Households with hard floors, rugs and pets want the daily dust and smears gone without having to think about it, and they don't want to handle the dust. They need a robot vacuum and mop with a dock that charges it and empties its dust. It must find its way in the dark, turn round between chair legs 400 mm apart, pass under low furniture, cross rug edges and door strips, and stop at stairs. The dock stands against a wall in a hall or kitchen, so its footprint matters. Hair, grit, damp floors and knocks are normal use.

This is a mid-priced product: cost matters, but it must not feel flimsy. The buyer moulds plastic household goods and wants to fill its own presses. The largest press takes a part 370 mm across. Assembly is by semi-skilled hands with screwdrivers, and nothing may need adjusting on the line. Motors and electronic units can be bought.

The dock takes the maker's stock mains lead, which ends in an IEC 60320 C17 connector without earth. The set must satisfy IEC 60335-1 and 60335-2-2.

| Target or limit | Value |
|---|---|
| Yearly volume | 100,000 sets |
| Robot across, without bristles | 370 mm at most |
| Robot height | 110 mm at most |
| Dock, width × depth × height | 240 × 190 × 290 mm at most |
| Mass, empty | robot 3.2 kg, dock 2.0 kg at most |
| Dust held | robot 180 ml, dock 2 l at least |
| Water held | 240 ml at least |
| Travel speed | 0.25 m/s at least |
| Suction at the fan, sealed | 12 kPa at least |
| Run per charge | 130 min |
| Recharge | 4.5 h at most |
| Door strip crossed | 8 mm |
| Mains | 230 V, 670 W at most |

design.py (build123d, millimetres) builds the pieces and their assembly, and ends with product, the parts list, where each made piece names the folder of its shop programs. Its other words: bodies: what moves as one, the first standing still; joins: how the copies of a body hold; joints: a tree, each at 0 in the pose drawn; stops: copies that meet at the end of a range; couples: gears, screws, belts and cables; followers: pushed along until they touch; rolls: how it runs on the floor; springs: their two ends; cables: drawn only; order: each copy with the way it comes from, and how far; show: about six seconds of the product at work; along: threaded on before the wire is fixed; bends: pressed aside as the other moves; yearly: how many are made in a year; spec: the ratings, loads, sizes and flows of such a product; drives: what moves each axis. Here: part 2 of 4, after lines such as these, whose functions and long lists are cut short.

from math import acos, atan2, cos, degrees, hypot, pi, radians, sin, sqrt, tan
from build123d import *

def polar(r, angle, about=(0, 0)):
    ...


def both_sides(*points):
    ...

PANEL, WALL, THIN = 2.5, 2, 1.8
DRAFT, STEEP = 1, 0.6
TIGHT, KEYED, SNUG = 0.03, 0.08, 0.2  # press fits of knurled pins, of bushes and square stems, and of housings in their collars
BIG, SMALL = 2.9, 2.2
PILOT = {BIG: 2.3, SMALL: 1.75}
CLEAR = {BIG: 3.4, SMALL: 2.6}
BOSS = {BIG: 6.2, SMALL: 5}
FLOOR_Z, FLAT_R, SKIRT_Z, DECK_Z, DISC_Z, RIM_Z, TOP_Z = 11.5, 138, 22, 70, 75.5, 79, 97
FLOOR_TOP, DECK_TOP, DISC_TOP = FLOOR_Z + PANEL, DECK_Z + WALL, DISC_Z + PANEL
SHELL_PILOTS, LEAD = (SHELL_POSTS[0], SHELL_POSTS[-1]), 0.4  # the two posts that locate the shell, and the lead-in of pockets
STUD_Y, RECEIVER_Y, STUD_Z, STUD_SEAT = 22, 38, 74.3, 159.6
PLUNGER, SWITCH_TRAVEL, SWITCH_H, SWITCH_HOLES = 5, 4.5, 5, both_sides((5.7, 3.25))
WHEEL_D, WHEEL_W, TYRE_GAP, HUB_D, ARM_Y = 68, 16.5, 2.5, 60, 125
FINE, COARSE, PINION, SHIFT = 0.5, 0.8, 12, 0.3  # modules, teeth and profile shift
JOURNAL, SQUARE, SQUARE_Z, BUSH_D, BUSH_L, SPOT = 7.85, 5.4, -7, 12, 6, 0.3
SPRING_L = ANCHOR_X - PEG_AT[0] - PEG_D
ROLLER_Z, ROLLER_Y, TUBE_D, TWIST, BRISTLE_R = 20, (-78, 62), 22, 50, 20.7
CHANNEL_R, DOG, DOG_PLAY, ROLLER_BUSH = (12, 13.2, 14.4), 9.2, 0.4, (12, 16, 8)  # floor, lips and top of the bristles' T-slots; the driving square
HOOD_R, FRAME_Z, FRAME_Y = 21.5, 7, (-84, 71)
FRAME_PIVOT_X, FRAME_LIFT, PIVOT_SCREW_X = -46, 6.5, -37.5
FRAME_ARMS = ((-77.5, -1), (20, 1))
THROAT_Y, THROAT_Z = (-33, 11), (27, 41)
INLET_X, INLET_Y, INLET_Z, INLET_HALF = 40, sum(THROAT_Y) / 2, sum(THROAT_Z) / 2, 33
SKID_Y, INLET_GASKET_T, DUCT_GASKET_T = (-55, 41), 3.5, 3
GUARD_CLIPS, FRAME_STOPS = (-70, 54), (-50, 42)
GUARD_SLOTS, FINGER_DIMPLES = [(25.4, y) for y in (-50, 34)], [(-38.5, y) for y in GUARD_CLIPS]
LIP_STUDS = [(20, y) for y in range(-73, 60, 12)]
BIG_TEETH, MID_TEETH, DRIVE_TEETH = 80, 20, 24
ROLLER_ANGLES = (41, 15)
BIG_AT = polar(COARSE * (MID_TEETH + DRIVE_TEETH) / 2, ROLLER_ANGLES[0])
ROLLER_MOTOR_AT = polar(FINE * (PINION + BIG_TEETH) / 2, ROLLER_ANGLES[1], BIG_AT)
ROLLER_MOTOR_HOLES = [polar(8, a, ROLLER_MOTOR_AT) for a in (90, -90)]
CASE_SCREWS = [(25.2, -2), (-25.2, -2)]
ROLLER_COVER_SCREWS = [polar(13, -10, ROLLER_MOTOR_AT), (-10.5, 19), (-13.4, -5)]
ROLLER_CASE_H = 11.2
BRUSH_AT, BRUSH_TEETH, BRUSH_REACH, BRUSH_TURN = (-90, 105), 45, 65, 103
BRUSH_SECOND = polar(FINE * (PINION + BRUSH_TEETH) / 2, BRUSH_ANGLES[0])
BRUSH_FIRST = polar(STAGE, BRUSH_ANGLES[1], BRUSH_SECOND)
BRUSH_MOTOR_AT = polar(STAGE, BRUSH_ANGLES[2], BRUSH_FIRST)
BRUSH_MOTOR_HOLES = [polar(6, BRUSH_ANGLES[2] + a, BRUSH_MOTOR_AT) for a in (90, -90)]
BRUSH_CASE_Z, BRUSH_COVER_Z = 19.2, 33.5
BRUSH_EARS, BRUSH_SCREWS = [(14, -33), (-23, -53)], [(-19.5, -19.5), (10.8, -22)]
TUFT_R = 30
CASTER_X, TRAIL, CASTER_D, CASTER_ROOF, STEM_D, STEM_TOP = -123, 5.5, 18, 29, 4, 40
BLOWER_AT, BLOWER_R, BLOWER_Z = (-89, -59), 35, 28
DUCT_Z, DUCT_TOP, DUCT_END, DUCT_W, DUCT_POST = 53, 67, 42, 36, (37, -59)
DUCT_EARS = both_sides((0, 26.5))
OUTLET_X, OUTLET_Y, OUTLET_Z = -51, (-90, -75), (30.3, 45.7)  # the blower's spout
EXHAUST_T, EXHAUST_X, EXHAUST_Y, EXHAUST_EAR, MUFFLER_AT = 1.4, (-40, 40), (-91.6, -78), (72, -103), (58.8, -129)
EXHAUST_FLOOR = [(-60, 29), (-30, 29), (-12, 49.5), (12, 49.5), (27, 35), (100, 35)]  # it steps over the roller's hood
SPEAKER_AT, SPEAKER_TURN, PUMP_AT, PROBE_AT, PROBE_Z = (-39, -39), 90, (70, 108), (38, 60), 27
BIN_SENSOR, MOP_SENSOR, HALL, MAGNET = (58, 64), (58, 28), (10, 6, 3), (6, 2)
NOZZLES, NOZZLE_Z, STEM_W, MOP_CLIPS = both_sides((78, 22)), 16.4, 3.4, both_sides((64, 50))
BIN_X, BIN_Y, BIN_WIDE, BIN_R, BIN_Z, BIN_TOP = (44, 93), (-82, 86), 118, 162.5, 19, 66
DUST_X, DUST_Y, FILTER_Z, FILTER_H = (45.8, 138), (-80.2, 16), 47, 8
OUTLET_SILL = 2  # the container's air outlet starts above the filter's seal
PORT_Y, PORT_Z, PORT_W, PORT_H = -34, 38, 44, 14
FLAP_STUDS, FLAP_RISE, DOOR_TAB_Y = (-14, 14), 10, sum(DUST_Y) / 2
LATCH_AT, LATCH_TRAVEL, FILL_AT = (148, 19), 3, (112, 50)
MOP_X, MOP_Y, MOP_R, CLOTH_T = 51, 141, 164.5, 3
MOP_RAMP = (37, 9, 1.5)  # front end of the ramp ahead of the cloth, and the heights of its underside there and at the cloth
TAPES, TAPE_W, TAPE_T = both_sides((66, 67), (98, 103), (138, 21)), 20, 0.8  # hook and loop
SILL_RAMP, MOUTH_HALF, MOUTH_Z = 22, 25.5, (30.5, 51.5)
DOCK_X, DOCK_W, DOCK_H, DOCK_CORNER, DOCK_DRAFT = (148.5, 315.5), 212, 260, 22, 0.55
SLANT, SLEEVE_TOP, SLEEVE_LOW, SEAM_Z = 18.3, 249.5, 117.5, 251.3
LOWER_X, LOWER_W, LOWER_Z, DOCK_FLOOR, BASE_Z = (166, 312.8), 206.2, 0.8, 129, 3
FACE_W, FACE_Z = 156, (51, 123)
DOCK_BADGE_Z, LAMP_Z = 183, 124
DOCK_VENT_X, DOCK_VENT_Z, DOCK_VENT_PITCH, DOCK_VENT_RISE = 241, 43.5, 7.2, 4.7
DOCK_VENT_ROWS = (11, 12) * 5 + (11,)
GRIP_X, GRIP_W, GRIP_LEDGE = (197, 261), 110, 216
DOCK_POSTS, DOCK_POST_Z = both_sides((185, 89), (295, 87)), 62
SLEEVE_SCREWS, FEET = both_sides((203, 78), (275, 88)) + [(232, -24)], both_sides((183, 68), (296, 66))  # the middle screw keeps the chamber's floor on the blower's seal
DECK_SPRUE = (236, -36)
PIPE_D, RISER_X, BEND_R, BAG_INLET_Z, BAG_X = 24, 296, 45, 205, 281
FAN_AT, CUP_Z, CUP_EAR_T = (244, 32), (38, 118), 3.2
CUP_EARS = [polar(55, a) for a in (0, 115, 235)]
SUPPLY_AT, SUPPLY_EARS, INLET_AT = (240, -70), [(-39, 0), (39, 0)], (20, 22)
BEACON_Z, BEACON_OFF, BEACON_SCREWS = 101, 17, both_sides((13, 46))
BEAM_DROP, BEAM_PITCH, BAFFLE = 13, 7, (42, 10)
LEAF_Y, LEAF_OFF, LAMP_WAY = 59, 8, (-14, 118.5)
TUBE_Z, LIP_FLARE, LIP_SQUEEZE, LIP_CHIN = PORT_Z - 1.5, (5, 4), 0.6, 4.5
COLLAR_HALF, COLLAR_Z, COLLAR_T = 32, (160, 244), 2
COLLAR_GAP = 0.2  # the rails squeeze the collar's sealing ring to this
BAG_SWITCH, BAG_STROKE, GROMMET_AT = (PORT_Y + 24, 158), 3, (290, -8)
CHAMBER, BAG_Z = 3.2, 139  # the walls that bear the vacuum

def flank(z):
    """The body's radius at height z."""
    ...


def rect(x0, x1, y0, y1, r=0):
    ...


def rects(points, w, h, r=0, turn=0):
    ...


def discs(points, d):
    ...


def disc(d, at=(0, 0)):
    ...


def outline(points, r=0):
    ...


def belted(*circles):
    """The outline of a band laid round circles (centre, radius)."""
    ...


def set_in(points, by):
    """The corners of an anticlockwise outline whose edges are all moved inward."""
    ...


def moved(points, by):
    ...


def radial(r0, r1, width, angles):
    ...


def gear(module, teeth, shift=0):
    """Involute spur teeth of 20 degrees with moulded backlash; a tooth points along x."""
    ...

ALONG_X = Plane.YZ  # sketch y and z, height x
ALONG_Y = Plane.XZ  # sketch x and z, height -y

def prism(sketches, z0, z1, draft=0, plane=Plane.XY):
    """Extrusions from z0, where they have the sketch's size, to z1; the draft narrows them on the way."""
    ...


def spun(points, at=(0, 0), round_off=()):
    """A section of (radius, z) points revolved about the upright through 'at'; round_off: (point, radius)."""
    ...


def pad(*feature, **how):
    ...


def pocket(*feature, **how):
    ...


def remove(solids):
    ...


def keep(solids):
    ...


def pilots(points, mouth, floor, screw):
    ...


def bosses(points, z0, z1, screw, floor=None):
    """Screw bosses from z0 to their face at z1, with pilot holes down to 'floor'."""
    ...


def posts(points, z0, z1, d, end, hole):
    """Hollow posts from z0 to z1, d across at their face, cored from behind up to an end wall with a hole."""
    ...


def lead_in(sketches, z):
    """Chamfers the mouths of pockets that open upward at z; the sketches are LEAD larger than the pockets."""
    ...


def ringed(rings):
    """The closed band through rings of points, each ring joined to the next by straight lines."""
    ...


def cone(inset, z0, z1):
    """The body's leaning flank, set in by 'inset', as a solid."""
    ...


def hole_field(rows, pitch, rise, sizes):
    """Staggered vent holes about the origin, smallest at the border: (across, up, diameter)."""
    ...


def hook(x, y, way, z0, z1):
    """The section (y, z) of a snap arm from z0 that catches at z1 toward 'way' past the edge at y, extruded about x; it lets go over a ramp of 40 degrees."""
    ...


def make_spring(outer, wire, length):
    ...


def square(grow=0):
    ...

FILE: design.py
def make_tyre():
    r, R, z0, z1, blocks = HUB_D / 2, WHEEL_D / 2, -TYRE_GAP, -TYRE_GAP - WHEEL_W, 20
    middle = (z0 + z1) / 2
    section = [(r - 0.2, z1), (R - 1.2, z1), (R - 0.1, z1 + 1.5), (R, middle), (R - 0.1, z0 - 1.5), (R - 1.2, z0), (r - 0.2, z0), (r, middle + 1), (r + 0.8, middle + 0.8), (r + 0.8, middle - 0.8), (r, middle - 1)]
    with BuildPart() as tyre:
        add(spun(section))
        for face, offset in ((z0, 0), (z1, 0.5)):
            pocket(radial(R - 1.6, R + 2, 2, [360 * (k + offset + 0.25) / blocks for k in range(blocks)]), face, middle, DRAFT)
    return tyre.part


def make_wheel_spring():
    return make_spring(7, 0.9, SPRING_L)


# Caster
def caster_pin_holes():
    hole = disc(1.95, (TRAIL, CASTER_D / 2))
    return prism(hole, 5.5, 30, plane=ALONG_Y) + prism(hole, -5.5, -30, plane=ALONG_Y)


def make_caster_fork():
    top = CASTER_ROOF - 0.5
    with BuildPart() as fork:
        add(spun([(0, top - WALL), (15.3, top - WALL), (15.6, 11), (17.3, 11), (17, top), (4.5, top), (4.5, CASTER_ROOF), (0, CASTER_ROOF)], round_off=[((17, top), 2)]))
        cheeks = [rect(-16, 16, side * 6.4, side * 8.8) & disc(32.4) for side in (-1, 1)]
        pad(cheeks, top - 1, 11, STEEP)
        ramp = prism(outline([(-13.2, 11), (-1.5, 2.5), (TRAIL + 3, 2.5), (TRAIL + 7.5, 11)]), -10, 10, plane=ALONG_Y)[0]  # the cheeks ride up a sill
        add([cheek & ramp for cheek in prism([rect(-14, 14, side * 6.55, side * 8.65) for side in (-1, 1)], 11, 2, STEEP)])
        pad(disc(8), top - 1, 20, DRAFT)
        pocket(disc(STEM_D - 0.08), 20, CASTER_ROOF)
        remove(caster_pin_holes())
    return fork.part


def make_caster_wheel():
    r = CASTER_D / 2
    hub, rim = 5.9, 5.7  # half widths, with room for the gate's mark between hub and fork
    half = [(1.08, hub), (2.8, hub), (3, 0.9), (r - 2.4, 0.9), (r - 2.1, rim), (r - 1, rim)]
    with BuildPart() as wheel:
        with BuildSketch(Plane.XZ):
            with BuildLine():
                Polyline(*half[::-1], *[(x, -z) for x, z in half])
                ThreePointArc((r - 1, -rim), (r, 0), (r - 1, rim))
            make_face()
        revolve(axis=Axis.Z)
    return wheel.part


def make_caster_stem():
    r = STEM_D / 2
    with BuildPart() as stem:
        add(spun([(0, -20), (r - 0.4, -20), (r, -19.3), (r, 0), (3.6, 0), (3.6, 1.6), (0, 1.6)], round_off=[((3.6, 1.6), 0.5)]))
    return stem.part


# Roller module
def arch(r):
    """The hood's section (x, z)."""
    flare = (ROLLER_Z - FRAME_Z) * tan(radians(DRAFT))
    with BuildSketch() as section:
        with BuildLine():
            ThreePointArc((r, ROLLER_Z), (0, ROLLER_Z + r), (-r, ROLLER_Z))
            Polyline((-r, ROLLER_Z), (-r - flare, FRAME_Z), (r + flare, FRAME_Z), (r, ROLLER_Z))
        make_face()
    return section.sketch


def throat_bore():
    return prism(rect(THROAT_Y[0] - 0.2, THROAT_Y[1] + 0.2, THROAT_Z[0] - 0.2, THROAT_Z[1] + 0.2, 2), 50, 3, STEEP, plane=ALONG_X)[0]


def case_screw_holes():
    return prism(discs([(-x, ROLLER_Z + z) for x, z in CASE_SCREWS], PILOT[BIG]), -FRAME_Y[1], 8.8 - FRAME_Y[1], plane=ALONG_Y)


def throat_plan(grow=0):
    return rect(THROAT_Y[0] - WALL - grow, THROAT_Y[1] + WALL + grow, THROAT_Z[0] - WALL - grow, THROAT_Z[1] + WALL + grow)


def make_roller_frame():
    (y0, y1), outer = FRAME_Y, HOOD_R + THIN
    stop_z = ROLLER_Z + (DUCT_Z - ROLLER_Z - (13 - FRAME_PIVOT_X) * sin(radians(FRAME_LIFT))) / cos(radians(FRAME_LIFT))
    with BuildPart() as frame:
        # hood and throat
        pad(arch(outer), -y1, -y0, plane=ALONG_Y)
        keep(prism(rect(-40, 40, y0, 90), FRAME_Z, 50, STEEP))
        pad(rect(0, 36, THROAT_Y[0] - WALL - 0.1, THROAT_Y[1] + WALL + 0.1), THROAT_Z[0] - WALL, THROAT_Z[1] + WALL, STEEP)
        pad([rect(side * 22, side * 28.4, y1 - 10, y1 + 1) for side in (-1, 1)], ROLLER_Z - 5.2, ROLLER_Z + 1.2, STEEP)
        pocket(rect(-40, 40, y1, y1 + 5), 0, 50)
        # pivot arms, stops and the guard's catches
        for y, side in FRAME_ARMS:
            pad(rect(FRAME_PIVOT_X - 4, -22, y, y + side * 3.3), ROLLER_Z - 3.5, ROLLER_Z + 4, STEEP)
            pad(disc(5, (FRAME_PIVOT_X, ROLLER_Z)), -y - side, -y - side * 8, plane=ALONG_Y)
        pad([rect(22, 35, y, y + 5) for y in FRAME_STOPS], FLOOR_TOP, FLOOR_TOP + 2.5)
        pad(rect(10.8, 13.1, -64, -54), 36, stop_z, STEEP)
        pad([rect(side * 22, side * (outer + 1.2), y - 5, y + 5) for y in GUARD_CLIPS for side in (-1, 1)], 14, 16)
        # flats under all that stands out from the hood, for the mould's core
        flats = [(1, THROAT_Y[0] - WALL - 0.1, THROAT_Y[1] + WALL + 0.1, THROAT_Z[0] - WALL), *[(-1, y, y + side * 3.3, ROLLER_Z - 3.5) for y, side in FRAME_ARMS]]
        flats += [(1, y, y + 5, FLOOR_TOP) for y in FRAME_STOPS] + [(side, y - 5, y + 5, 14) for y in GUARD_CLIPS for side in (-1, 1)]
        flats += [(side, y1 - 10, y1, ROLLER_Z - 5.2) for side in (-1, 1)]
        add([prism(rect(side * 21, side * (outer + 0.5), a, b), z, FRAME_Z, STEEP)[0] for side, a, b, z in flats])
        remove(prism(arch(HOOD_R), -y1, -y0, plane=ALONG_Y)[0] & prism(rect(-40, 40, y0 + THIN, 90), FRAME_Z, 50, STEEP)[0])
        # comb, and the seat of the roller's end cap
        pad(rects([(-2, y) for y in range(-70, 60, 7)], 2.4, 1.3), ROLLER_Z + HOOD_R + 0.5, ROLLER_Z + BRISTLE_R - 0.7)
        pocket(rect(-5.3, 5.3, y0 - 1, y0 + 3), FRAME_Z, ROLLER_Z + 5.1, STEEP)
        remove([throat_bore(), *case_screw_holes()])
    return frame.part


def spigot_plan(grow=0):
    return rect(THROAT_Y[0] - 5.8 - grow, THROAT_Y[1] + 5.8 + grow, 21 - grow, 52.5 + grow, 3 + grow)


def make_throat_sleeve():
    """A rolling fold from the floating throat to the fixed inlet frame, with a bead at each end."""
    front, wall = 26.6, 0.7
    with BuildPart() as sleeve:
        pad(spigot_plan(wall - 0.3), front, INLET_X)
        pad(spigot_plan(1.1), INLET_X - 3, INLET_X)
        pocket(spigot_plan(-0.3), front + wall, INLET_X)
        pad(throat_plan(0.3 + wall), front, 35.5)
        pocket(throat_plan(0.3), front, 32.5)
        pocket(throat_plan(-0.2), 32.5, 35.5)
    return sleeve.part


def make_inlet_frame():
    span = lambda half, z0, z1: rect(INLET_Y - half, INLET_Y + half, z0, z1)
    tongue = outline(moved([(-5, 60), (5, 60), (5, 71), (4, DECK_TOP), (-4, DECK_TOP), (-5, 71)], (INLET_Y, 0)))
    with BuildPart() as frame:
        pad(span(INLET_HALF, FLOOR_TOP, 30) + span(29, 30, 54) + span(9, 54, DECK_Z - 0.3) + tongue, INLET_X, INLET_X + WALL)
        pad(spigot_plan() - spigot_plan(-1.4), INLET_X, INLET_X - 3)
        pocket(rect(*THROAT_Y, *THROAT_Z, 2), INLET_X, INLET_X + WALL)
    return frame.part


def make_inlet_gasket():
    with BuildPart() as gasket:
        pad(spigot_plan() - rect(*THROAT_Y, THROAT_Z[0], 47, 2), 0, INLET_GASKET_T)
    return gasket.part


def guard_hooks():
    return [Rot(0, 0, 90) * hook(y, side * (HOOD_R + THIN + 1.2), -side, FRAME_Z, 16.05) for y in GUARD_CLIPS for side in (-1, 1)]


def make_roller_guard():
    (y0, y1), under, edge = FRAME_Y, FRAME_Z - WALL, HOOD_R + THIN + 1.2
    with BuildPart() as guard:
        pad(rect(-28, 28, y0 - 2.5, y1 - 0.3, 2), FRAME_Z, under)
        pocket(rect(-17, 17, ROLLER_Y[0] - 2, ROLLER_Y[1] + 2.5, 2), under, FRAME_Z)
        pad(rect(-4.8, 4.8, y0 - 1, y0 + 1.6), FRAME_Z, ROLLER_Z - 5.1, STEEP)
        add(guard_hooks())
        pad([rect(side * 13, side * 19, y, y + 1.5) for y in (y0 - 1.7, y0 + THIN + 0.2) for side in (-1, 1)], FRAME_Z, FRAME_Z + 2.5, DRAFT)  # astride the frame's end wall
        pocket([rect(side * (edge + 0.3), side * (edge - 2), y - 4.4, y + 4.4) for y in GUARD_CLIPS for side in (-1, 1)], under, FRAME_Z)
        pocket([discs(LIP_STUDS, 2), rects(GUARD_SLOTS, 2.6, 20, 0.6)], under, FRAME_Z)
    return guard.part


def make_guard_lip():
    with BuildPart() as lip:
        pad(rect(17.2, 22.2, ROLLER_Y[0], ROLLER_Y[1]), FRAME_Z - WALL, FRAME_Z - 3.2)
        pad(rect(17.2, 18.4, ROLLER_Y[0], ROLLER_Y[1]), FRAME_Z - 3.2, 0.8)
        pad(discs(LIP_STUDS, 2.25), FRAME_Z - WALL, FRAME_Z)
    return lip.part


def make_pivot_cap():
    nose = FRAME_PIVOT_X - PIVOT_SCREW_X - 4.9
    with BuildPart() as cap:
        pad(rect(nose - 1.4, 3, -2.2, 2.2, 0.6), 0, WALL)
        pad(rect(nose - 1.4, nose, -1.6, 1.6), 0, -2.5)
        pocket(disc(CLEAR[SMALL]), 0, WALL)
    return cap.part


def roller_case_plan():
    return belted(((0, 0), 13), (BIG_AT, 23.2), (ROLLER_MOTOR_AT, 13), *[(at, 2.9) for at in ROLLER_COVER_SCREWS])


def make_roller_gear_case():
    with BuildPart() as case:
        pad(roller_case_plan(), 0, ROLLER_CASE_H, STEEP)
        pad([Pos(0, -ROLLER_Z) * arch(HOOD_R + THIN), discs(CASE_SCREWS, 7)], 0, THIN)
        pocket((disc(22.6) + disc(42.8, BIG_AT) + disc(22.4, ROLLER_MOTOR_AT) + outline([(-9, 0), (-11, 15), (0, 24), (10, 0)]) + outline([(0, -11.2), (16, -9.5), (0, 0)])) - discs(ROLLER_COVER_SCREWS, 5.2), ROLLER_CASE_H, THIN, STEEP)
        pad(disc(ROLLER_BUSH[1] + 4), 0, THIN - BUSH_L, DRAFT)
        pad(disc(6.6, BIG_AT), 0, -3)
        pad(disc(6.6, BIG_AT), THIN, 2)
        pilots(ROLLER_COVER_SCREWS, ROLLER_CASE_H, THIN, SMALL)
        pocket([disc(ROLLER_BUSH[1] - KEYED), disc(3 - TIGHT, BIG_AT), disc(6.2, ROLLER_MOTOR_AT), discs(ROLLER_MOTOR_HOLES, 2.8), discs(CASE_SCREWS, CLEAR[BIG])], -5, 2)
        pocket(discs(ROLLER_MOTOR_HOLES, 5.3), THIN, THIN - SPOT)
    return case.part


def make_roller_gear_cover():
    with BuildPart() as cover:
        pad(roller_case_plan(), ROLLER_CASE_H, ROLLER_CASE_H + THIN)
        pad(disc(6.6, BIG_AT), ROLLER_CASE_H, 10.7)
        pad(rects([polar(-5.5, ROLLER_ANGLES[0])], 1.6, 9, turn=ROLLER_ANGLES[0]), ROLLER_CASE_H, 7.4, DRAFT)
        pocket([disc(3.05, BIG_AT), discs(ROLLER_COVER_SCREWS, CLEAR[SMALL])], 10, ROLLER_CASE_H + THIN)
    return cover.part


def make_roller_gear():
    with BuildPart() as wheel:
        pad(gear(COARSE, MID_TEETH), 2.2, 7.5)
        pad(gear(FINE, BIG_TEETH, -SHIFT), 7.5, 10.5)
        pocket(disc(34) - disc(18), 10.5, 9.4)
        remove(spun([(3, 2.2), (5, 2.2), (4.9, 7.5), (3.1, 7.5)]))
        pocket(disc(3.12), 2.2, 10.5)
    return wheel.part


def dog(grow=0):
    return rects([(0, 0)], DOG + grow, DOG + grow, 1.5)


def make_roller_drive_gear():
    with BuildPart() as wheel:
        pad(gear(COARSE, DRIVE_TEETH), 2, 7.2)
        pad(disc(ROLLER_BUSH[0] - 0.15), 2, -5.5)
        pad(disc(ROLLER_BUSH[0] - 0.15), -5.5, -7, 3)
        pad(dog(), -7, -10.5, STEEP)
        pad(dog(-0.08), -10.5, -14, 10)  # tapered, so that the roller tilts out of its hood
        pocket(disc(8.6), 7.2, 4.4, DRAFT)
        pocket(disc(7.4), 4.4, -5, DRAFT)
        pocket(disc(4.8), -5, -12, STEEP)
    return wheel.part


ROLLER_L = ROLLER_Y[1] - ROLLER_Y[0]


def make_roller_tube():
    with BuildPart() as tube:
        pad(disc(TUBE_D) - disc(TUBE_D - 4), 0, ROLLER_L)
    return tube.part


def twisted(sketch):
    return [Solid.extrude_linear_with_rotation(face, (0, 0, 0), (0, 0, ROLLER_L), TWIST) for face in (Rot(0, 0, -TWIST / 2) * sketch).faces()]


def make_roller_blades():
    """A sleeve with two blades, and two T-slots between them that the bristle strips slide into."""
    floor, lips, top = CHANNEL_R
    with BuildPart() as blades:
        pad(disc(TUBE_D + 3), 0, ROLLER_L)
        for turn in (Rot(0, 0, 0), Rot(0, 0, 180)):
            add(twisted(turn * rect(TUBE_D / 2 + 0.5, 18.9, -0.7, 0.7)) + twisted(turn * rect(-3.9, 3.9, floor - 0.6, top)))
            remove(twisted(turn * (rect(-2.5, 2.5, floor, lips) + rect(-1.35, 1.35, floor, top + 1))))
        pocket(disc(TUBE_D), 0, ROLLER_L)
    return blades.part


def make_bristle_strip():
    with BuildPart() as strip:
        add(twisted(rect(-2.45, 2.45, CHANNEL_R[0], CHANNEL_R[1]) + rect(-1.3, 1.3, CHANNEL_R[0], BRISTLE_R)))
    return strip.part


def plug_rim():
    """The flange closes the T-slots."""
    r = TUBE_D / 2
    return [(0, 0), (CHANNEL_R[2], 0), (CHANNEL_R[2], 1.5), (r - 2.03, 1.5), (r - 2.1, 8.5), (r - 2.5, 9.5)]


def make_drive_plug():
    with BuildPart() as plug:
        add(spun([*plug_rim(), (0, 9.5)]))
        pocket(dog(DOG_PLAY), 0, 7.5, STEEP)
        pocket(radial(6.1, 7.4, 3.6, range(0, 360, 90)), 9.5, 1.5, STEEP)
    return plug.part


def make_idle_plug():
    with BuildPart() as plug:
        add(spun([*plug_rim(), (7.4, 9.5), (7.2, 1.5), (3.45, 1.5), (3.3, 9.5), (0, 9.5)]))
        pocket(disc(3 - TIGHT), 0, 9.5)
    return plug.part


def make_roller_end_cap():
    with BuildPart() as cap:
        pad(disc(22), 0, WALL)
        pad(rects([(0, 0)], 10, 10, 1), WALL, 6.5, STEEP)
        pocket(disc(3.15), 0, 6.5)
    return cap.part


# Side brush, about its own axis
def brush_case_plan(inset=0):
    circles = [((0, 0), 13.8), (BRUSH_MOTOR_AT, 11), (BRUSH_SECOND, 14.7), (BRUSH_FIRST, 14.7), *[(at, 2.8) for at in BRUSH_SCREWS]]
    return belted(*[(at, r - inset) for at, r in circles])


def make_brush_gear_case():
    z0, floor = BRUSH_CASE_Z, BRUSH_CASE_Z + 1.6
    with BuildPart() as case:
        pad(brush_case_plan(), z0, BRUSH_COVER_Z, STEEP)
        pad([belted((ear, 3.2), (root, 5)) for ear, root in zip(BRUSH_EARS, (BRUSH_FIRST, BRUSH_MOTOR_AT))], z0, floor)
        room = brush_case_plan(1.6)
        pocket(room - discs(BRUSH_SCREWS, 5), BRUSH_COVER_Z, floor, STEEP)
        pad(disc(11.8), z0, FLOOR_Z, DRAFT)
        pad(disc(4.3, BRUSH_FIRST), z0, 24.2, DRAFT)
        pad(disc(4.3, BRUSH_SECOND), z0, z0 - 3, DRAFT)
        pad(disc(3.2, BRUSH_MOTOR_AT), z0, 27.4, STEEP)  # keeps the pinion on its shaft
        pilots(BRUSH_SCREWS, BRUSH_COVER_Z, floor + 2, SMALL)
        pocket(disc(JOURNAL + 0.45), floor, FLOOR_Z, STEEP)
        pocket([discs([BRUSH_FIRST, BRUSH_SECOND], 2 - TIGHT), discs(BRUSH_EARS, CLEAR[SMALL])], FLOOR_Z, 25)
    return case.part


def make_brush_gear_cover():
    z = BRUSH_COVER_Z
    with BuildPart() as cover:
        pad(brush_case_plan(), z, z + 1.7)
        pad([disc(4.3, BRUSH_FIRST), disc(6)], z, 31.3)
        pad(disc(4.3, BRUSH_SECOND), z, 27.9, DRAFT)
        pocket(disc(3.2), 31.3, z + 0.3)
        pocket([discs([BRUSH_FIRST, BRUSH_SECOND], 2.05), disc(6.2, BRUSH_MOTOR_AT), discs(BRUSH_MOTOR_HOLES, 2.3), discs(BRUSH_SCREWS, CLEAR[SMALL])], 27, z + 2)
    return cover.part


def make_brush_shaft_gear():
    with BuildPart() as wheel:
        pad(gear(FINE, BRUSH_TEETH, -SHIFT), 21, 24.4)
        pad(disc(3.2), 24.4, BRUSH_COVER_Z - 0.4, STEEP)
        pad(disc(JOURNAL + 0.2), 21, 11.2, STEEP)
        pad(square(), 11.2, 6.5, STEEP)
        pilots([(0, 0)], 6.5, 22, BIG)
    return wheel.part


def make_side_brush():
    with BuildPart() as brush:
        with BuildSketch() as arm:
            with BuildLine():
                ThreePointArc((3, -2), (17, 1), (TUFT_R - 1.5, -3))
                ThreePointArc((TUFT_R - 1.5, -3), (TUFT_R + 2.8, -1.8), (TUFT_R + 2, 2.7))
                ThreePointArc((TUFT_R + 2, 2.7), (18, 8), (3, 7))
                Line((3, 7), (3, -2))
            make_face()
        pad([Rot(0, 0, a) * arm.sketch for a in (0, 120, 240)], 5, 10.5, 3)
        keep(spun([(0, 5), (40, 5), (40, 8.2), (12, 8.6), (0, 8.6)]))
        pad(disc(22), 5, 11.2, 3)
        pad(discs([polar(TUFT_R, a) for a in (0, 120, 240)], 5.2), 7, 10.6, 3)
        pocket(disc(18) - disc(10.5), 11.2, 8.3)
        pocket(square(0.1), 11.2, 6.5, STEEP)
        pocket([disc(CLEAR[BIG]), discs([polar(TUFT_R, a) for a in (0, 120, 240)], 3.06)], 5, 11)
    return brush.part


def make_bristle_tuft():
    """Set upright in the arm's tip, the bundle sweeps back and down to the floor."""
    tip = polar(BRUSH_REACH, -40)
    with BuildPart() as tuft:
        pad(disc(3, (TUFT_R, 0)), 2.6, 10.6)
        for (x, y), z, turn, w, h in (((TUFT_R - 0.9, 0.8), 3.5, -42, 3.2, 2.6), ((41, -12), 2.2, -57, 3.6, 2.6), ((48, -27), 1.7, -75, 4.2, 2.8), (tip, 1.9, -88, 5, 3.6)):
            with BuildSketch(Plane((x, y, z), polar(1, turn + 90), polar(1, turn))):
                Ellipse(w / 2, h / 2)
        loft()
    return tuft.part


# Air duct from the container to the blower, and exhaust duct from there to the vent
def duct_plan(inset=0):
    x, y = BLOWER_AT
    return disc(44 - 2 * inset, BLOWER_AT) + rect(x, DUCT_END - inset, y - DUCT_W / 2 + inset, y + DUCT_W / 2 - inset)


def outlet_plan(grow=0, sill=0):
    return rects([(BLOWER_AT[1], 60 + sill / 2)], 31 + 2 * grow, 9 - sill + 2 * grow, 1.5 + grow)


def duct_mouth():
    return prism(outlet_plan(), DUCT_END - 3, DUCT_END + 20, plane=ALONG_X)[0]


def make_air_duct():
    ears = moved(DUCT_EARS, BLOWER_AT)
    with BuildPart() as duct:
        pad(duct_plan(), DUCT_TOP, DUCT_Z, STEEP)
        pad(belted(*[(ear, 3.4) for ear in ears]), DUCT_Z, DUCT_Z + 1.5)
        pocket(duct_plan(1.5), DUCT_TOP, DUCT_Z + 1.5, STEEP)
        bosses([DUCT_POST], DUCT_Z + 0.5, DUCT_Z - 8, BIG, DUCT_Z + 0.2)
        pocket([disc(29, BLOWER_AT), discs(ears, CLEAR[SMALL])], DUCT_Z, DUCT_Z + 1.5)
        remove(duct_mouth())
    return duct.part


def make_duct_lid():
    with BuildPart() as lid:
        pad(duct_plan(), DUCT_TOP, DUCT_TOP + 1.5)
        pad(duct_plan(1.65) - duct_plan(2.9), DUCT_TOP, DUCT_TOP - 1.2)
    return lid.part

def exhaust_plan(inset=0):
    """Between the air duct and the wheel housing, round the container's corner, and wider and wider toward the vent."""
    (x0, x1), (y0, y1) = EXHAUST_X, EXHAUST_Y
    return outline(set_in([(x0, y0), (x1, y0), (x1, -170), (93, -160), (55, -82.8), (46.5, -82.8), (41.5, y1), (x0, y1)], inset))


def exhaust_under(lift=0):
    return prism(outline([(x, z + lift) for x, z in EXHAUST_FLOOR] + [(100, 10), (-60, 10)]), 60, 180, plane=ALONG_Y)[0]


def exhaust_mouth():
    """The socket for the blower's spout, and the bore behind it."""
    (y0, y1), (z0, z1) = OUTLET_Y, OUTLET_Z
    socket = prism(rect(y0 - 0.4, y1 + 0.4, z0 - 0.3, z1 + 0.3), OUTLET_X - 20, OUTLET_X + 0.2, STEEP, plane=ALONG_X)
    with BuildPart() as bore:
        for x, inner, rim in ((OUTLET_X, y1 - 1, 0.2), (EXHAUST_X[0] + 2.5, EXHAUST_Y[1] - WALL, 0.9)):
            with BuildSketch(ALONG_X.offset(x)):
                add(rect(y0 + rim / 2, inner, z0 + 0.6 + rim, z1 - rim))
        loft(ruled=True)
    return [*socket, bore.part]


def make_exhaust_duct():
    x0, (y0, y1), top, wide = EXHAUST_X[0], EXHAUST_Y, OUTLET_Z[1] + EXHAUST_T, OUTLET_Y[1] + 1.7
    spout = outline([(OUTLET_X - 3, y0), (OUTLET_X + 2, y0), (x0 + 1, y0 + 0.4), (x0 + 1, y1 - 0.5), (OUTLET_X + 2, wide), (OUTLET_X - 3, wide)])
    with BuildPart() as duct:
        pad(exhaust_plan(), DUCT_TOP, 25, STEEP)
        pad(spout, top, 25, STEEP)
        pad(rect(x0 - 0.4, x0 + 1, y0 + 0.5, y1 - 0.5), top - 0.5, DUCT_TOP, STEEP)
        pad(belted((EXHAUST_EAR, 4), (moved([EXHAUST_EAR], (-8, -4))[0], 4)), DUCT_TOP - WALL, DUCT_TOP)
        remove([exhaust_under(), prism(exhaust_plan(EXHAUST_T), DUCT_TOP, 25, STEEP)[0] - exhaust_under(1.8)])
        pad(discs(moved([(-8, -7.7), (8, -7.7)], MUFFLER_AT), 3.2), EXHAUST_FLOOR[-1][1] + 1, DUCT_TOP - 8, STEEP)  # pins behind the foam
        pocket(disc(CLEAR[BIG], EXHAUST_EAR), DUCT_TOP - WALL, DUCT_TOP)
        keep(cone(WALL + 0.4, 20, DECK_Z))
        remove(exhaust_mouth())
    return duct.part


def make_exhaust_lid():
    with BuildPart() as lid:
        pad(exhaust_plan() & disc(2 * (flank(DUCT_TOP) - WALL - 0.5)), DUCT_TOP, DUCT_TOP + 1.5)
        pad((exhaust_plan(EXHAUST_T + 0.15) - exhaust_plan(EXHAUST_T + 1.35)) & rect(-60, 100, MUFFLER_AT[1] + 1, 0), DUCT_TOP, DUCT_TOP - 1.2)
    return lid.part


def make_muffler_foam():
    with BuildPart() as foam:
        pad(rects([(0, 0)], 35, 31, 1), 0, 6)
    return foam.part


def make_blower_gasket():
    with BuildPart() as gasket:
        pad(disc(40) - disc(30), 0, 3)
    return gasket.part


def make_duct_gasket():
    with BuildPart() as gasket:
        pad(outlet_plan(3.2) - outlet_plan(), 0, DUCT_GASKET_T)
    return gasket.part


# Container for dust and water
def bin_plan(inset=0):
    (x0, x1), (y0, y1) = BIN_X, BIN_Y
    return (rect(x0 + inset, 180, y0 + inset, y1 - inset, 4 - inset) + rect(x1 + inset, 180, inset - BIN_WIDE, BIN_WIDE - inset, 4 - inset)) & disc(2 * (BIN_R - inset))


def bin_chamfer(inset=0):
    return spun([(BIN_R - 11.5 - 1.4 * inset, BIN_Z - 1), (BIN_R + 3 - 1.4 * inset, BIN_Z + 13.5), (175, BIN_Z + 13.5), (175, BIN_Z - 1)])


def dust_plan(inset=0):
    return rect(DUST_X[0] + inset, DUST_X[1] - inset, DUST_Y[0] + inset, DUST_Y[1] - inset, 2.5)


def latch_mouth():
    return rects([(161, LATCH_AT[1])], 10, 35)


def flap_opening(y, z):
    return [rects([(y, z)], PORT_W, PORT_H, 2), discs([(y + stud, z + FLAP_RISE) for stud in FLAP_STUDS], 3)]


def bin_front_openings():
    return prism([*flap_opening(INLET_Y, INLET_Z), outlet_plan(sill=OUTLET_SILL), disc(7, (PROBE_AT[1], PROBE_Z))], 30, DUST_X[0] + 1, plane=ALONG_X)


def bin_tail_openings():
    port = prism(flap_opening(PORT_Y, PORT_Z), DUST_X[1] - 1, DUST_X[1] + 4, plane=ALONG_X)
    mouth = prism(rect(PORT_Y - MOUTH_HALF, PORT_Y + MOUTH_HALF, *MOUTH_Z, 2), 175, DUST_X[1] + 3, STEEP, plane=ALONG_X)
    return port + mouth + prism(rect(95, 113, 34, 52, 2), 175, 108, STEEP, plane=ALONG_X)


def sill_ramp(inset=0):
    """The dust chamber's floor rises to the emptying port; set in, it is the hollow under that rise."""
    x, sill, floor = DUST_X[1], PORT_Z - PORT_H / 2 - 0.3, BIN_Z + WALL
    slope = (sill - floor) / SILL_RAMP
    block = prism(rect(x - SILL_RAMP - 6, x + 1 - 0.6 * inset, PORT_Y - PORT_W / 2 - 1 + inset, PORT_Y + PORT_W / 2 + 1 - inset), BIN_Z, sill, DRAFT)[0]
    return block & prism(outline([(x - 40, sill - 40 * slope - 1.1 * inset), (x + 2, sill + 2 * slope - 1.1 * inset), (x + 2, 0), (x - 40, 0)]), -100, 100, plane=ALONG_Y)[0]


def make_container():
    floor, inside = BIN_Z + WALL, bin_plan(THIN)
    rooms = [rect(DUST_X[0], DUST_X[1], DUST_Y[1] + 1.4, BIN_Y[1] - THIN, 2.5), rect(DUST_X[1] + 1.4, 180, -72, -4), rect(DUST_X[1] + 1.4, 180, -2.6, 72),
             rect(BIN_X[1], 133, BIN_Y[1] - 0.4, 130), rect(BIN_X[1], 135, -130, DUST_Y[0] - 1.4)]
    with BuildPart() as tub:
        pad(bin_plan(), BIN_TOP, BIN_Z, STEEP)
        remove(bin_chamfer())
        # dust chamber, water tank, emptying porch, latch room and the two dry wings
        remove([room - bin_chamfer(THIN) for room in prism([dust_plan()] + [room & inside for room in rooms], BIN_TOP, floor, STEEP)])
        pad([rect(x - 0.9, x + 0.9, y, y + way * 5) for x in (72, 124) for y, way in ((DUST_Y[0], 1), (DUST_Y[1], -1))], floor - 1, FILTER_Z, STEEP)
        add(sill_ramp())
        remove(sill_ramp(THIN))
        pad(disc(MAGNET[0] + 3.6, BIN_SENSOR), floor - 1, floor + WALL)
        pocket(disc(MAGNET[0] + 0.1, BIN_SENSOR), BIN_Z, BIN_Z + MAGNET[1] + 0.2)
        pad(disc(12, LATCH_AT), floor + 1, 50, STEEP)
        pad(disc(12, LATCH_AT) & disc(2 * (BIN_R - 11)), floor - 1, floor + 1)
        pocket(disc(8.5, LATCH_AT), 50, 25, STEEP)
        pocket(latch_mouth(), BIN_TOP, 54, DRAFT)
        remove(bin_front_openings() + bin_tail_openings())
    return tub.part


def make_container_lid():
    with BuildPart() as lid:
        pad(bin_plan(), BIN_TOP, BIN_TOP + WALL)
        tank = lambda inset: rect(DUST_X[0] + inset, 130 - inset, DUST_Y[1] + 1.4 + inset, BIN_Y[1] - THIN - inset, 3)
        pad(tank(0.2) - tank(1.5), BIN_TOP, BIN_TOP - 1.5)
        pocket([dust_plan(0.4), disc(16, FILL_AT), rects([LATCH_AT], 4.4, 14.4), latch_mouth()], BIN_TOP, BIN_TOP + WALL)
        lead_in(dust_plan(0.4 - LEAD), BIN_TOP + WALL)
        pocket(rects([(DUST_X[1] + 9, DOOR_TAB_Y)], 12, 22, 3), BIN_TOP + WALL, BIN_TOP + 1.2)  # for a fingernail under the door's tab
    return lid.part


def make_filter_door():
    top = BIN_TOP + WALL
    with BuildPart() as door:
        pad(rect(DUST_X[0] - 1.3, DUST_X[1] + 2, DUST_Y[0] - 1.3, DUST_Y[1] + 2, 3) + rects([(DUST_X[1] + 2, DOOR_TAB_Y)], 10, 16, 2), top, top + 1.4)
        pad(dust_plan(1.7) - dust_plan(3), top, top - 3)
        pad([rect(DUST_X[0] + 8, DUST_X[1] - 8, y - 0.7, y + 0.7) for y in (DUST_Y[0] + 2.6, DUST_Y[1] - 2.6)], top, FILTER_Z + FILTER_H + 2.5, STEEP)
    return door.part


def make_door_gasket():
    """A band with a thin fin that wipes the lid's opening, and a bead that clicks under its edge."""
    with BuildPart() as gasket:
        pad(dust_plan(0.9) - dust_plan(1.8), BIN_TOP + WALL, BIN_TOP - 1)
        pad(dust_plan(0.1) - dust_plan(1), BIN_TOP + 0.4, BIN_TOP + 1)
        pad(dust_plan(0.05) - dust_plan(1), BIN_TOP - 1, BIN_TOP - 0.05)
    return gasket.part


def make_filter_seal():
    with BuildPart() as seal:
        pad(dust_plan(-0.4) - dust_plan(4.5), 0, 2.5)
    return seal.part


def make_latch():
    with BuildPart() as latch:
        pad(rect(-7, 20, -16.8, 16.8, 1.5) & disc(2 * BIN_R, (-LATCH_AT[0], -LATCH_AT[1])), 57.5, 60)
        pad(rects([(0, 0)], 4.1, 14.1), 60, DECK_TOP, STEEP)
        pad([rect(-1, 1, side * 6, side * 11) for side in (-1, 1)], 60, BIN_TOP, STEEP)
        pocket(outline([(-2.2, DECK_Z - 0.7), (0.8, DECK_TOP + 0.1), (-2.2, DECK_TOP + 0.1)]), -8, 8, plane=ALONG_Y)
        pad(disc(8.2), 57.5, 44, STEEP)
        pocket(disc(5.8), 44, 57.5, STEEP)
    return latch.part


def make_latch_spring():
    return make_spring(5, 0.5, 32.5)


def make_flap():
    """About the middle of its opening: a stiff panel on a thin hinge, buttoned to the wall by two headed studs."""
    span = lambda low, high, r=0: rect(-PORT_W / 2 - 2, PORT_W / 2 + 2, low, high, r)
    with BuildPart() as flap:
        pad(span(-PORT_H / 2 - 1.5, FLAP_RISE + 2.6, 2), 0, 0.6)
        pad(span(-PORT_H / 2 - 1.5, PORT_H / 2 - 0.7, 2), 0, 3)
        pad(span(FLAP_RISE - 1.4, FLAP_RISE + 2.6, 1.9), 0, 1.2)
        add([spun([(0, 0), (1.55, 0), (1.55, -THIN), (2, -THIN), (1.2, -3), (0, -3)], (stud, FLAP_RISE)) for stud in FLAP_STUDS])
    return flap.part


def make_fill_plug():
    with BuildPart() as plug:
        add(spun([(0, 1.4), (10.5, 1.4), (10.5, 0), (8.25, 0), (8.25, -3), (7.4, -4), (6.2, -4), (6.2, 0), (0, 0)]))
        pad(rect(9, 17, -3, 3, 2), 0, 1.4)
        pocket(disc(0.8), 0, 1.4)  # vents the tank
    return plug.part


# Mop
def mop_plan(inset=0):
    return rect(MOP_X + inset, 200, inset - MOP_Y, MOP_Y - inset, 4) & disc(2 * (MOP_R - inset))


def mop_hooks():
    return [hook(x, y + (2 if y > 0 else -2), 1 if y > 0 else -1, CLOTH_T + WALL, FLOOR_TOP + 0.05) for x, y in MOP_CLIPS]


def make_mop_plate():
    z0, z1 = CLOTH_T, CLOTH_T + WALL
    with BuildPart() as plate:
        pad(mop_plan(0.8), z0, z1)
        # ramp that rides up a sill
        (front, rise, toe), heel = MOP_RAMP, MOP_X - 0.4
        ramp = outline([(front, rise), (heel, toe), (heel + 0.1, z0), (heel + 3, z0), (heel + 3, z1), (heel - 2.5, z1), (front, rise + 2.1)])
        add(prism(ramp, -145, 145, plane=ALONG_Y)[0] & prism(rect(30, 60, -139, 139), 0, 12, DRAFT)[0])
        rim = spun([(MOP_R - 3, z1), (MOP_R - 1, z1), (MOP_R - 1.2, 9.5), (MOP_R - 2.8, 9.5)])
        add(rim & prism(rect(86, 200, -200, 200), z1, 10, DRAFT)[0])
        # raised wings, hollow below, and the ribs that bear under the floor
        wings = lambda g: [rect(MOP_X + 3 + g, 83 - g, side * (92 + g), side * (MOP_Y - 4 - g), 4 - g) for side in (-1, 1)]
        pad(wings(0), z1 - 0.5, 8.5, 10)
        pocket(wings(1.8), z0, 6.7, 10)
        pad([rect(MOP_X + 3, 90, y - 0.8, y + 0.8) for y in (-80, -42, 0, 42, 80)], z1, FLOOR_Z, DRAFT)
        pad([rect(92, 150 - abs(y) / 4, y - 0.7, y + 0.7) for y in (-80, -42, 0, 42, 80)], z1, 7.5)
        add(mop_hooks())
        # recesses for the hook tape, and the seat of the magnet
        pad(rects(TAPES, TAPE_W + 4, TAPE_W + 4, 2), z1 - 0.2, z1 + 2 * TAPE_T)
        pocket(rects(TAPES, TAPE_W + 0.6, TAPE_W + 0.6, 0.5), z0, z0 + 2 * TAPE_T)
        pad(disc(MAGNET[0] + 3.4, MOP_SENSOR), z1 - 0.2, FLOOR_Z - 0.8, DRAFT)
        pocket(disc(MAGNET[0] + 0.1, MOP_SENSOR), FLOOR_Z - 0.8, FLOOR_Z - 1 - MAGNET[1])
        pocket(disc(MAGNET[0], MOP_SENSOR), z0, FLOOR_Z - 2.6 - MAGNET[1], DRAFT)
        pocket([rect(x - 4.4, x + 4.4, y + (1.7 if y > 0 else -1.7), y + (4.5 if y > 0 else -4.5)) for x, y in MOP_CLIPS] + [discs(NOZZLES, 8)], z0, z1)
    return plate.part


def make_mop_cloth():
    with BuildPart() as cloth:
        pad(mop_plan(), 0, CLOTH_T)
    return cloth.part


# Dock
def dock_plan(inset=0):
    return rect(DOCK_X[0] + inset, DOCK_X[1] - inset, inset - DOCK_W / 2, DOCK_W / 2 - inset, DOCK_CORNER - inset)


def lower_plan(inset=0):
    return rect(LOWER_X[0] + inset, LOWER_X[1] - inset, inset - LOWER_W / 2, LOWER_W / 2 - inset, 19 - inset)


def slanted(z, way):
    """All above (1) or below (-1) the plane that falls rearward from height z at the dock's front."""
    edge = lambda x: (x, z - (x - DOCK_X[0]) * tan(radians(SLANT)))
    return prism(outline([edge(100), edge(360), (360, z + way * 300), (100, z + way * 300)]), -150, 150, plane=ALONG_Y)[0]


def sleeve_face(z):
    """Where the sleeve's front lies at height z."""
    return DOCK_X[0] + (SLEEVE_TOP - z) * tan(radians(DOCK_DRAFT))


def lamp_hole():
    return prism(disc(4, (0, LAMP_Z)), 130, DOCK_X[0] + 5, plane=ALONG_X)[0]


RISER_AT = (RISER_X, PORT_Y)


def make_dock_sleeve():
    floor = DOCK_FLOOR + CHAMBER
    with BuildPart() as sleeve:
        pad(dock_plan(), SLEEVE_TOP, 58, DOCK_DRAFT)
        pocket(dock_plan(CHAMBER), SLEEVE_TOP, floor, DOCK_DRAFT)
        pocket(dock_plan(3.25), 58, DOCK_FLOOR, DOCK_DRAFT)
        remove(prism(dock_plan(WALL), SLEEVE_TOP, 170, DOCK_DRAFT)[0] - slanted(SLEEVE_TOP - 10, -1))  # step that carries the rim
        remove([slanted(SLEEVE_TOP, 1), slanted(SLEEVE_LOW, -1)])
        # floor of the bag chamber: ribs under the bag, socket of the riser, frame of the motor filter, grille and bosses
        pad([rect(165, 275, y - 0.8, y + 0.8) for y in (-62, -8, 70)], floor - 1, BAG_Z, DRAFT)
        pad(disc(PIPE_D + 4.4, RISER_AT), floor - 1, DOCK_FLOOR + 14, DRAFT)
        pocket(disc(PIPE_D + 0.3, RISER_AT), DOCK_FLOOR + 14, DOCK_FLOOR + 5.5, STEEP)
        pocket(disc(PIPE_D + 0.2, RISER_AT), DOCK_FLOOR, DOCK_FLOOR + 4)
        pocket(disc(PIPE_D - 4, RISER_AT), DOCK_FLOOR + 2, DOCK_FLOOR + 6)
        pad(rects([FAN_AT], 63.4, 63.4, 5.5) - rects([FAN_AT], 60.4, 60.4, 4), floor, floor + 3)
        pocket(discs([FAN_AT] + [polar(r, 360 * k / n, FAN_AT) for r, n in ((8, 6), (16, 12)) for k in range(n)], 6), DOCK_FLOOR, floor)
        pocket(disc(8, GROMMET_AT), floor, DOCK_FLOOR, STEEP)
        pocket(disc(8, DECK_SPRUE), DOCK_FLOOR, DOCK_FLOOR + 0.7, 30)  # room for the mark of the lower shell's sprue
        pad(discs(SLEEVE_SCREWS, BOSS[BIG] + 0.2), floor - 1, BAG_Z, DRAFT)
        pocket(discs(SLEEVE_SCREWS, PILOT[BIG]), DOCK_FLOOR, DOCK_FLOOR + 8.4)
        remove(lamp_hole())
    return sleeve.part


def make_dock_rim():
    with BuildPart() as rim:
        pad(dock_plan(WALL + 0.06), SEAM_Z, 180, DOCK_DRAFT)
        pocket(dock_plan(3.95), 180, SEAM_Z, DOCK_DRAFT)
        remove(slanted(SLEEVE_TOP - 10, -1))
    return rim.part


def grip_plan(inset=0):
    return rect(GRIP_X[0] + inset, GRIP_X[1] - inset, inset - GRIP_W / 2, GRIP_W / 2 - inset, 10 - inset)


def make_dock_lid():
    under = DOCK_H - WALL
    with BuildPart() as lid:
        pad(dock_plan(WALL), SEAM_Z + 0.9, DOCK_H, DRAFT)
        fillet(lid.edges().group_by(Axis.Z)[-1], 2.5)
        pocket(dock_plan(WALL + THIN), SEAM_Z + 0.9, under, DRAFT)
        add(prism(dock_plan(6), under + 0.5, 245, STEEP)[0] - prism(dock_plan(7.6), 245, under + 0.5, STEEP)[0])
        # ribs against the vacuum
        x0, x1, half = DOCK_X[0] + 6.9, DOCK_X[1] - 6.9, DOCK_W / 2 - 6.9
        pad([rect(x0, x1, y - 0.6, y + 0.6) for y in (-66, -33, 0, 33, 66)] + [rect(x - 0.6, x + 0.6, -half, half) for x in (180, 213, 245, 284)], under + 0.5, 246, STEEP)
        # finger pocket, with the seat of the grip
        pad(grip_plan(-1.6), under + 0.5, under - THIN)
        pad(grip_plan(0.4), under, 242, DRAFT)
        pocket(grip_plan(-0.2), DOCK_H, under + 0.2)
        pocket(grip_plan(WALL + 0.1), under + 0.2, 243.8, DRAFT)
    return lid.part


def make_lid_grip():
    with BuildPart() as grip:
        pad(grip_plan(), DOCK_H - THIN, DOCK_H)
        pocket(grip_plan(WALL) & rect(GRIP_LEDGE, 300, -60, 60), DOCK_H - THIN, DOCK_H)
    return grip.part


def make_lid_gasket():
    with BuildPart() as gasket:
        pad(dock_plan(2.5) - dock_plan(6.15), SEAM_Z, SEAM_Z + 0.9)
        pad(dock_plan(5.3) - dock_plan(6.15), SEAM_Z, 246.5)
        pad(dock_plan(4.3) - dock_plan(5.5), 248, 248.5)  # fin that wipes the rim
    return gasket.part


def face_plan(grow=0):
    return rect(-FACE_W / 2 - grow, FACE_W / 2 + grow, FACE_Z[0] - grow, FACE_Z[1] + grow, 8 + grow)


def dock_vent_pins(side):
    holes = [disc(d, (DOCK_VENT_X + u, DOCK_VENT_Z + v)) for u, v, d in hole_field(DOCK_VENT_ROWS, DOCK_VENT_PITCH, DOCK_VENT_RISE, (2.8, 3.5, 4, 4.3))]
    return prism(holes, -side * (LOWER_W / 2 - 3.5), -side * (LOWER_W / 2 + 2), plane=ALONG_Y)


def dock_front_openings():
    return prism([face_plan(0.15), disc(PIPE_D + 3, (PORT_Y, TUBE_Z))], 150, LOWER_X[0] + 4, plane=ALONG_X)


def inlet_plan(grow=0):
    return rects([INLET_AT], 27.5 + 2 * grow, 20 + 2 * grow, 2 + grow)  # IEC 60320 C18


def inlet_hole():
    return prism(inlet_plan(), LOWER_X[1] - 4, 330, plane=ALONG_X)[0]


def make_dock_lower_shell():
    deck = DOCK_FLOOR - WALL
    with BuildPart() as shell:
        pad(lower_plan(), LOWER_Z, DOCK_FLOOR, DOCK_DRAFT)
        pocket(lower_plan(WALL), LOWER_Z, deck, DOCK_DRAFT)
        posts(DOCK_POSTS, deck + 0.5, DOCK_POST_Z, 7.4, 8.5, PILOT[BIG])
        add(spun([(47, deck + 0.5), (48.7, deck + 0.5), (48.6, deck - 7), (47.1, deck - 7)], FAN_AT))
        bosses(moved(CUP_EARS, FAN_AT), deck + 0.5, CUP_Z[1], BIG, deck)
        pocket([disc(50.4, FAN_AT), disc(PIPE_D + 0.6, RISER_AT), disc(11, GROMMET_AT), discs(SLEEVE_SCREWS, CLEAR[BIG])], deck, DOCK_FLOOR)
        remove(dock_front_openings() + [inlet_hole()])
        for side in (-1, 1):
            remove(dock_vent_pins(side))
    return shell.part


def make_dock_base():
    top = BASE_Z + WALL
    with BuildPart() as base:
        pad(lower_plan(WALL + 0.3), BASE_Z, top + 3, 2)
        pocket(lower_plan(WALL + 1.9), top + 3, top, 2)
        pad([rect(LOWER_X[0] + 3.5, LOWER_X[1] - 3.5, y - 0.7, y + 0.7) for y in (-10, 45)] + [rect(x - 0.7, x + 0.7, -45, 99.5) for x in (215, 268)], top, top + 2.8, DRAFT)
        pad(rects([(215, PORT_Y)], 2.2, 20), top, TUBE_Z - PIPE_D / 2, STEEP)
        posts(DOCK_POSTS, top - 0.5, DOCK_POST_Z, 9.4, WALL, CLEAR[BIG])
        bosses(moved(SUPPLY_EARS, SUPPLY_AT), top - 0.5, 13.5, BIG, top)
    return base.part


def make_dock_face():
    """Flat, in its own frame: x across, y up, z into the dock from the front."""
    leaves = [(side * LEAF_Y, STUD_Z) for side in (-1, 1)]
    with BuildPart() as face:
        pad(face_plan(), 0, WALL)
        pad(face_plan(2.5) - face_plan(-1.5), WALL + 0.05, WALL + 1.5)
        pad(face_plan() - face_plan(-1.5), WALL, WALL + 0.1)
        pocket(disc(PIPE_D + 4.6, (PORT_Y, TUBE_Z)), WALL, WALL + 2)
        bosses(beacon_holes(BEACON_Z), 1, BEACON_OFF, SMALL, WALL)
        bosses(leaves, 1, LEAF_OFF, SMALL, WALL)
        pad(Pos(0, BEACON_Z - BEAM_DROP) * (baffle_plan(1.4) - baffle_plan(0.15)), WALL, WALL + 2)
        pocket([rects([(side * STUD_Y, STUD_Z) for side in (-1, 1)], 13, LEAF_W + 1.2, 1), rects([LAMP_WAY], 7.5, 5.5, 1)], 0, WALL)  # the lamp's plug passes its hole
    return face.part


def baffle_plan(grow=0):
    return rects([(0, 0)], BAFFLE[0] + 2 * grow, BAFFLE[1] + 2 * grow, 1.5 + grow)


def make_beacon_baffle():
    """Opaque, with a cell for each beacon: the middle one shines through a slit, the others each to their own side. It stands between face and board."""
    half, cell, deep = BAFFLE[0] / 2, BAFFLE[1] / 2 - 1.4, BEACON_OFF - WALL
    with BuildPart() as baffle:
        pad(baffle_plan(), 0, deep, STEEP)
        pocket([rect(-2.7, 2.7, -cell, cell), *[rect(side * 4, side * (half - 1.4), -cell, cell) for side in (-1, 1)]], deep, 1.5, STEEP)
        pocket([rect(-0.75, 0.75, 0.4 - cell, cell - 0.4), *[rect(side * (BEAM_PITCH - 0.5), side * (half - 1.8), 0.4 - cell, cell - 0.4) for side in (-1, 1)]], 0, 1.5)
    return baffle.part


def beacon_holes(z=0):
    return [(y, z + way * up) for up, y in BEACON_SCREWS for way in (-1, 1)]


LEAF_T, LEAF_W, LEAF_R = 0.4, 8, 1.5
LEAF_LEAN, LEAF_FREE = 3, 5  # degrees off the keeper as docked, and further when free: 2.9 mm and 1.1 N at the stud, with 1.7 mm to spare
LEAF_RUN = (6, 4, LEAF_Y - STUD_Y - 5, 13.8, 10, 9.5)  # foot, kink, arm, reach, nose and return


def make_dock_contact():
    """A sprung strip as the docked robot holds it, in its own frame: screwed at the origin, x toward the dock's middle, z toward the robot. Its lead is soldered to the foot."""
    foot, kink, arm, reach, nose, back = LEAF_RUN
    t, r, lean = LEAF_T, LEAF_R, radians(LEAF_LEAN)
    under = [(kink, 0), (arm + t, (arm + t - kink) * tan(lean)), (arm + t, reach), (arm + nose - t, reach)]
    over = [(arm + nose, reach + t), (arm, reach + t), (arm, (arm - kink) * tan(lean) + t / cos(lean)), (kink - t * tan(lean / 2), t)]
    with BuildPart() as leaf:
        with BuildSketch(Plane.XZ) as section:
            Polygon((-foot, 0), *under, (arm + nose - t, reach - back), (arm + nose, reach - back), *over, (-foot, t), align=None)
            for corner, radius in zip(under + over, (r + t, r + t, r, r, r + t, r + t, r, r)):
                fillet(section.vertices().sort_by_distance((*corner, 0))[0], radius)
        extrude(amount=LEAF_W / 2, both=True)
        pocket(disc(CLEAR[SMALL]), 0, t)
    return leaf.part


def make_contact_keeper():
    """Clamps both contacts between lugs, and stops them before they take a set."""
    with BuildPart() as keeper:
        pad(rect(-LEAF_Y - 3.5, LEAF_Y + 3.5, -LEAF_W / 2 - 1.8, LEAF_W / 2 + 1.8, 1), 0, THIN)
        pad(rects(both_sides(*[(side * (LEAF_Y - 1.5), LEAF_W / 2 + 0.85) for side in (-1, 1)]), 7, 1.4), 0, -1.5)
        pocket(discs([(side * LEAF_Y, 0) for side in (-1, 1)], CLEAR[SMALL]), 0, THIN)
    return keeper.part


def make_lamp_lens():
    with BuildPart() as lens:
        add(spun([(0, 0), (1.8, 0), (2.03, 0.4), (2.03, 2.8), (3.2, 2.8), (3.1, 7), (1.53, 7), (1.53, 2.4), (0, 2.4)]))
    return lens.part


def pipe(d, past=0):
    """The emptying tube's bend, in its own frame: x rearward, y up."""
    z = TUBE_Z
    with BuildPart() as tube:
        with BuildLine():
            FilletPolyline((LOWER_X[0] + 3.5 - past, z), (RISER_X, z), (RISER_X, DOCK_FLOOR + 4 + past), radius=BEND_R)
        with BuildSketch(Plane.YZ.offset(LOWER_X[0] + 3.5 - past)):
            with Locations((z, 0)):
                Circle(d / 2)
        sweep()
    return tube.part


def tube_half(side):
    with BuildPart() as half:
        add(pipe(PIPE_D))
        remove(pipe(PIPE_D - 4))
        split(bisect_by=Plane.XY, keep=side)
    return half.part


def tube_seam(d, past):
    return section(pipe(d, past), Plane.XY, mode=Mode.PRIVATE)


def make_left_tube_half():
    tongue = tube_seam(PIPE_D - 2.4, -3) - tube_seam(PIPE_D - 4, 0)
    with BuildPart() as half:
        add(tube_half(Keep.TOP))
        pad(tongue, 0, -0.9)
    return half.part


def make_right_tube_half():
    step = tube_seam(PIPE_D - 2.25, -2.8)
    with BuildPart() as half:
        add(tube_half(Keep.BOTTOM))
        pocket(step, 0, -1)
    return half.part


def elbow_bores():
    riser = prism(disc(PIPE_D - 3.4), DOCK_FLOOR - 10, BAG_INLET_Z + 9.5, STEEP)[0]
    return riser, prism(disc(PIPE_D - 4, (0, BAG_INLET_Z)), BAG_X - RISER_X - 20, 0, STEEP, plane=ALONG_X)[0] - riser


def make_bag_elbow():
    with BuildPart() as elbow:
        add(spun([(0, DOCK_FLOOR + 5.5), (PIPE_D / 2, DOCK_FLOOR + 5.5), (PIPE_D / 2 - 0.4, BAG_INLET_Z + 12), (0, BAG_INLET_Z + 12.4)]))
        pad(disc(PIPE_D - 1.2, (0, BAG_INLET_Z)), 0, BAG_X - RISER_X, DRAFT, plane=ALONG_X)
        remove(list(elbow_bores()))
    return elbow.part


def bag_switch_holes():
    return [(BAG_SWITCH[0] + y, BAG_SWITCH[1] - x) for x, y in SWITCH_HOLES]


def make_bag_holder():
    """Rails down which the bag's collar slides until its ring lies on the spout and its foot presses the switch; x across, y up, z rearward."""
    span = lambda a, b, z0, z1: [rect(PORT_Y + side * a, PORT_Y + side * b, z0, z1) for side in (-1, 1)]
    edge, low, top, front, lips = COLLAR_HALF + 0.4, COLLAR_Z[0], 228, BAG_X - COLLAR_T - COLLAR_GAP, ((168, 182), (210, 224))
    with BuildPart() as holder:
        pad(rect(PORT_Y - edge - THIN, PORT_Y + edge + THIN, low - THIN, top) + rects([(BAG_SWITCH[0], low - 6)], 15, 14, 2), BAG_X, BAG_X + WALL)
        pad([*span(edge, edge + THIN, low - THIN, top), rect(PORT_Y - 24, PORT_Y + 12, low - THIN, low)], BAG_X, front - 1.5, STEEP)
        for z0, z1 in lips:
            pad(span(edge - 3, edge + 1, z0, z1), front, front - 1.5)
            pocket(span(edge - 3.3, edge, z0 - 0.3, z1 + 0.3), BAG_X, BAG_X + WALL)
        pad(span(PIPE_D / 2 - 0.3, PIPE_D / 2 + 1.3, 165, 192), BAG_X + WALL, RISER_X + 1, STEEP)  # astride the riser
        pad(discs(bag_switch_holes(), BOSS[SMALL] + 0.1), BAG_X + WALL, BAG_X + 7, STEEP)
        pilots(bag_switch_holes(), BAG_X, BAG_X + 5.5, SMALL)
        pocket(disc(PIPE_D - 1.6, (PORT_Y, BAG_INLET_Z)), BAG_X, BAG_X + WALL)
    return holder.part


def make_mouth_seal():
    """A boot on the tube's end. Its 0.6 mm lip flares like a suction cup and follows the container's curve; it is drawn free. The robot folds it back by
    LIP_SQUEEZE, and by 1.7 more when it has backed, or the suction has drawn it, up to the contacts' stop. Its chin runs on under the container's chamfer,
    so that it also closes when the mop is off and the tail stands 4 lower."""
    front, half, (low, high) = LOWER_X[0] + 0.4, MOUTH_HALF + 0.5, (MOUTH_Z[0] + 2.5, MOUTH_Z[1] - 1.5)
    plan = lambda dy, dz: rect(PORT_Y - half - dy, PORT_Y + half + dy, low - dz, high + dz, 4 + dz)

    def ring(dy, dz, radius=None, chin=0):
        a, b, r = half + dy, (high - low + chin) / 2 + dz, 4 + dz
        quarter = [(a, (b - r) / 2), *[polar(r, turn, (a - r, b - r)) for turn in (0, 30, 60, 90)], *[((a - r) * k / 5, b) for k in (4, 3, 2, 1)]]
        side = [(a, 0), *quarter, (0, b), *[(-u, v) for u, v in quarter[::-1]]]
        points = moved(side + [(-u, -v) for u, v in side], (PORT_Y, (low + high - chin) / 2))
        set_back = lambda z: (BIN_TOP - z) * tan(radians(STEEP)) + max(0, low - dz - z)
        return [(sqrt((radius - set_back(z)) ** 2 - y * y) if radius else front - 0.3, y, z) for y, z in points]

    (dy, dz), root, tip = LIP_FLARE, BIN_R + 2.6, BIN_R - LIP_SQUEEZE
    with BuildPart() as seal:
        pad(plan(2.5, 2.5) + disc(PIPE_D + 6, (PORT_Y, TUBE_Z)), front, front - 1, plane=ALONG_X)
        add(ringed([ring(0, 0), ring(0, 0, root), ring(dy, dz, tip, LIP_CHIN), ring(dy + 0.4, dz + 0.4, tip + 0.45, LIP_CHIN), ring(1.4, 1.3, root - 0.35), ring(1.5, 1.5)]))
        pad(disc(PIPE_D + 3.2, (PORT_Y, TUBE_Z)), front, front + 10, plane=ALONG_X)
        pocket(disc(PIPE_D - 0.6, (PORT_Y, TUBE_Z)), front, front + 10, plane=ALONG_X)
        pocket(disc(PIPE_D - 2, (PORT_Y, TUBE_Z)) & plan(-0.3, -0.3), front - 2, front, plane=ALONG_X)
    return seal.part
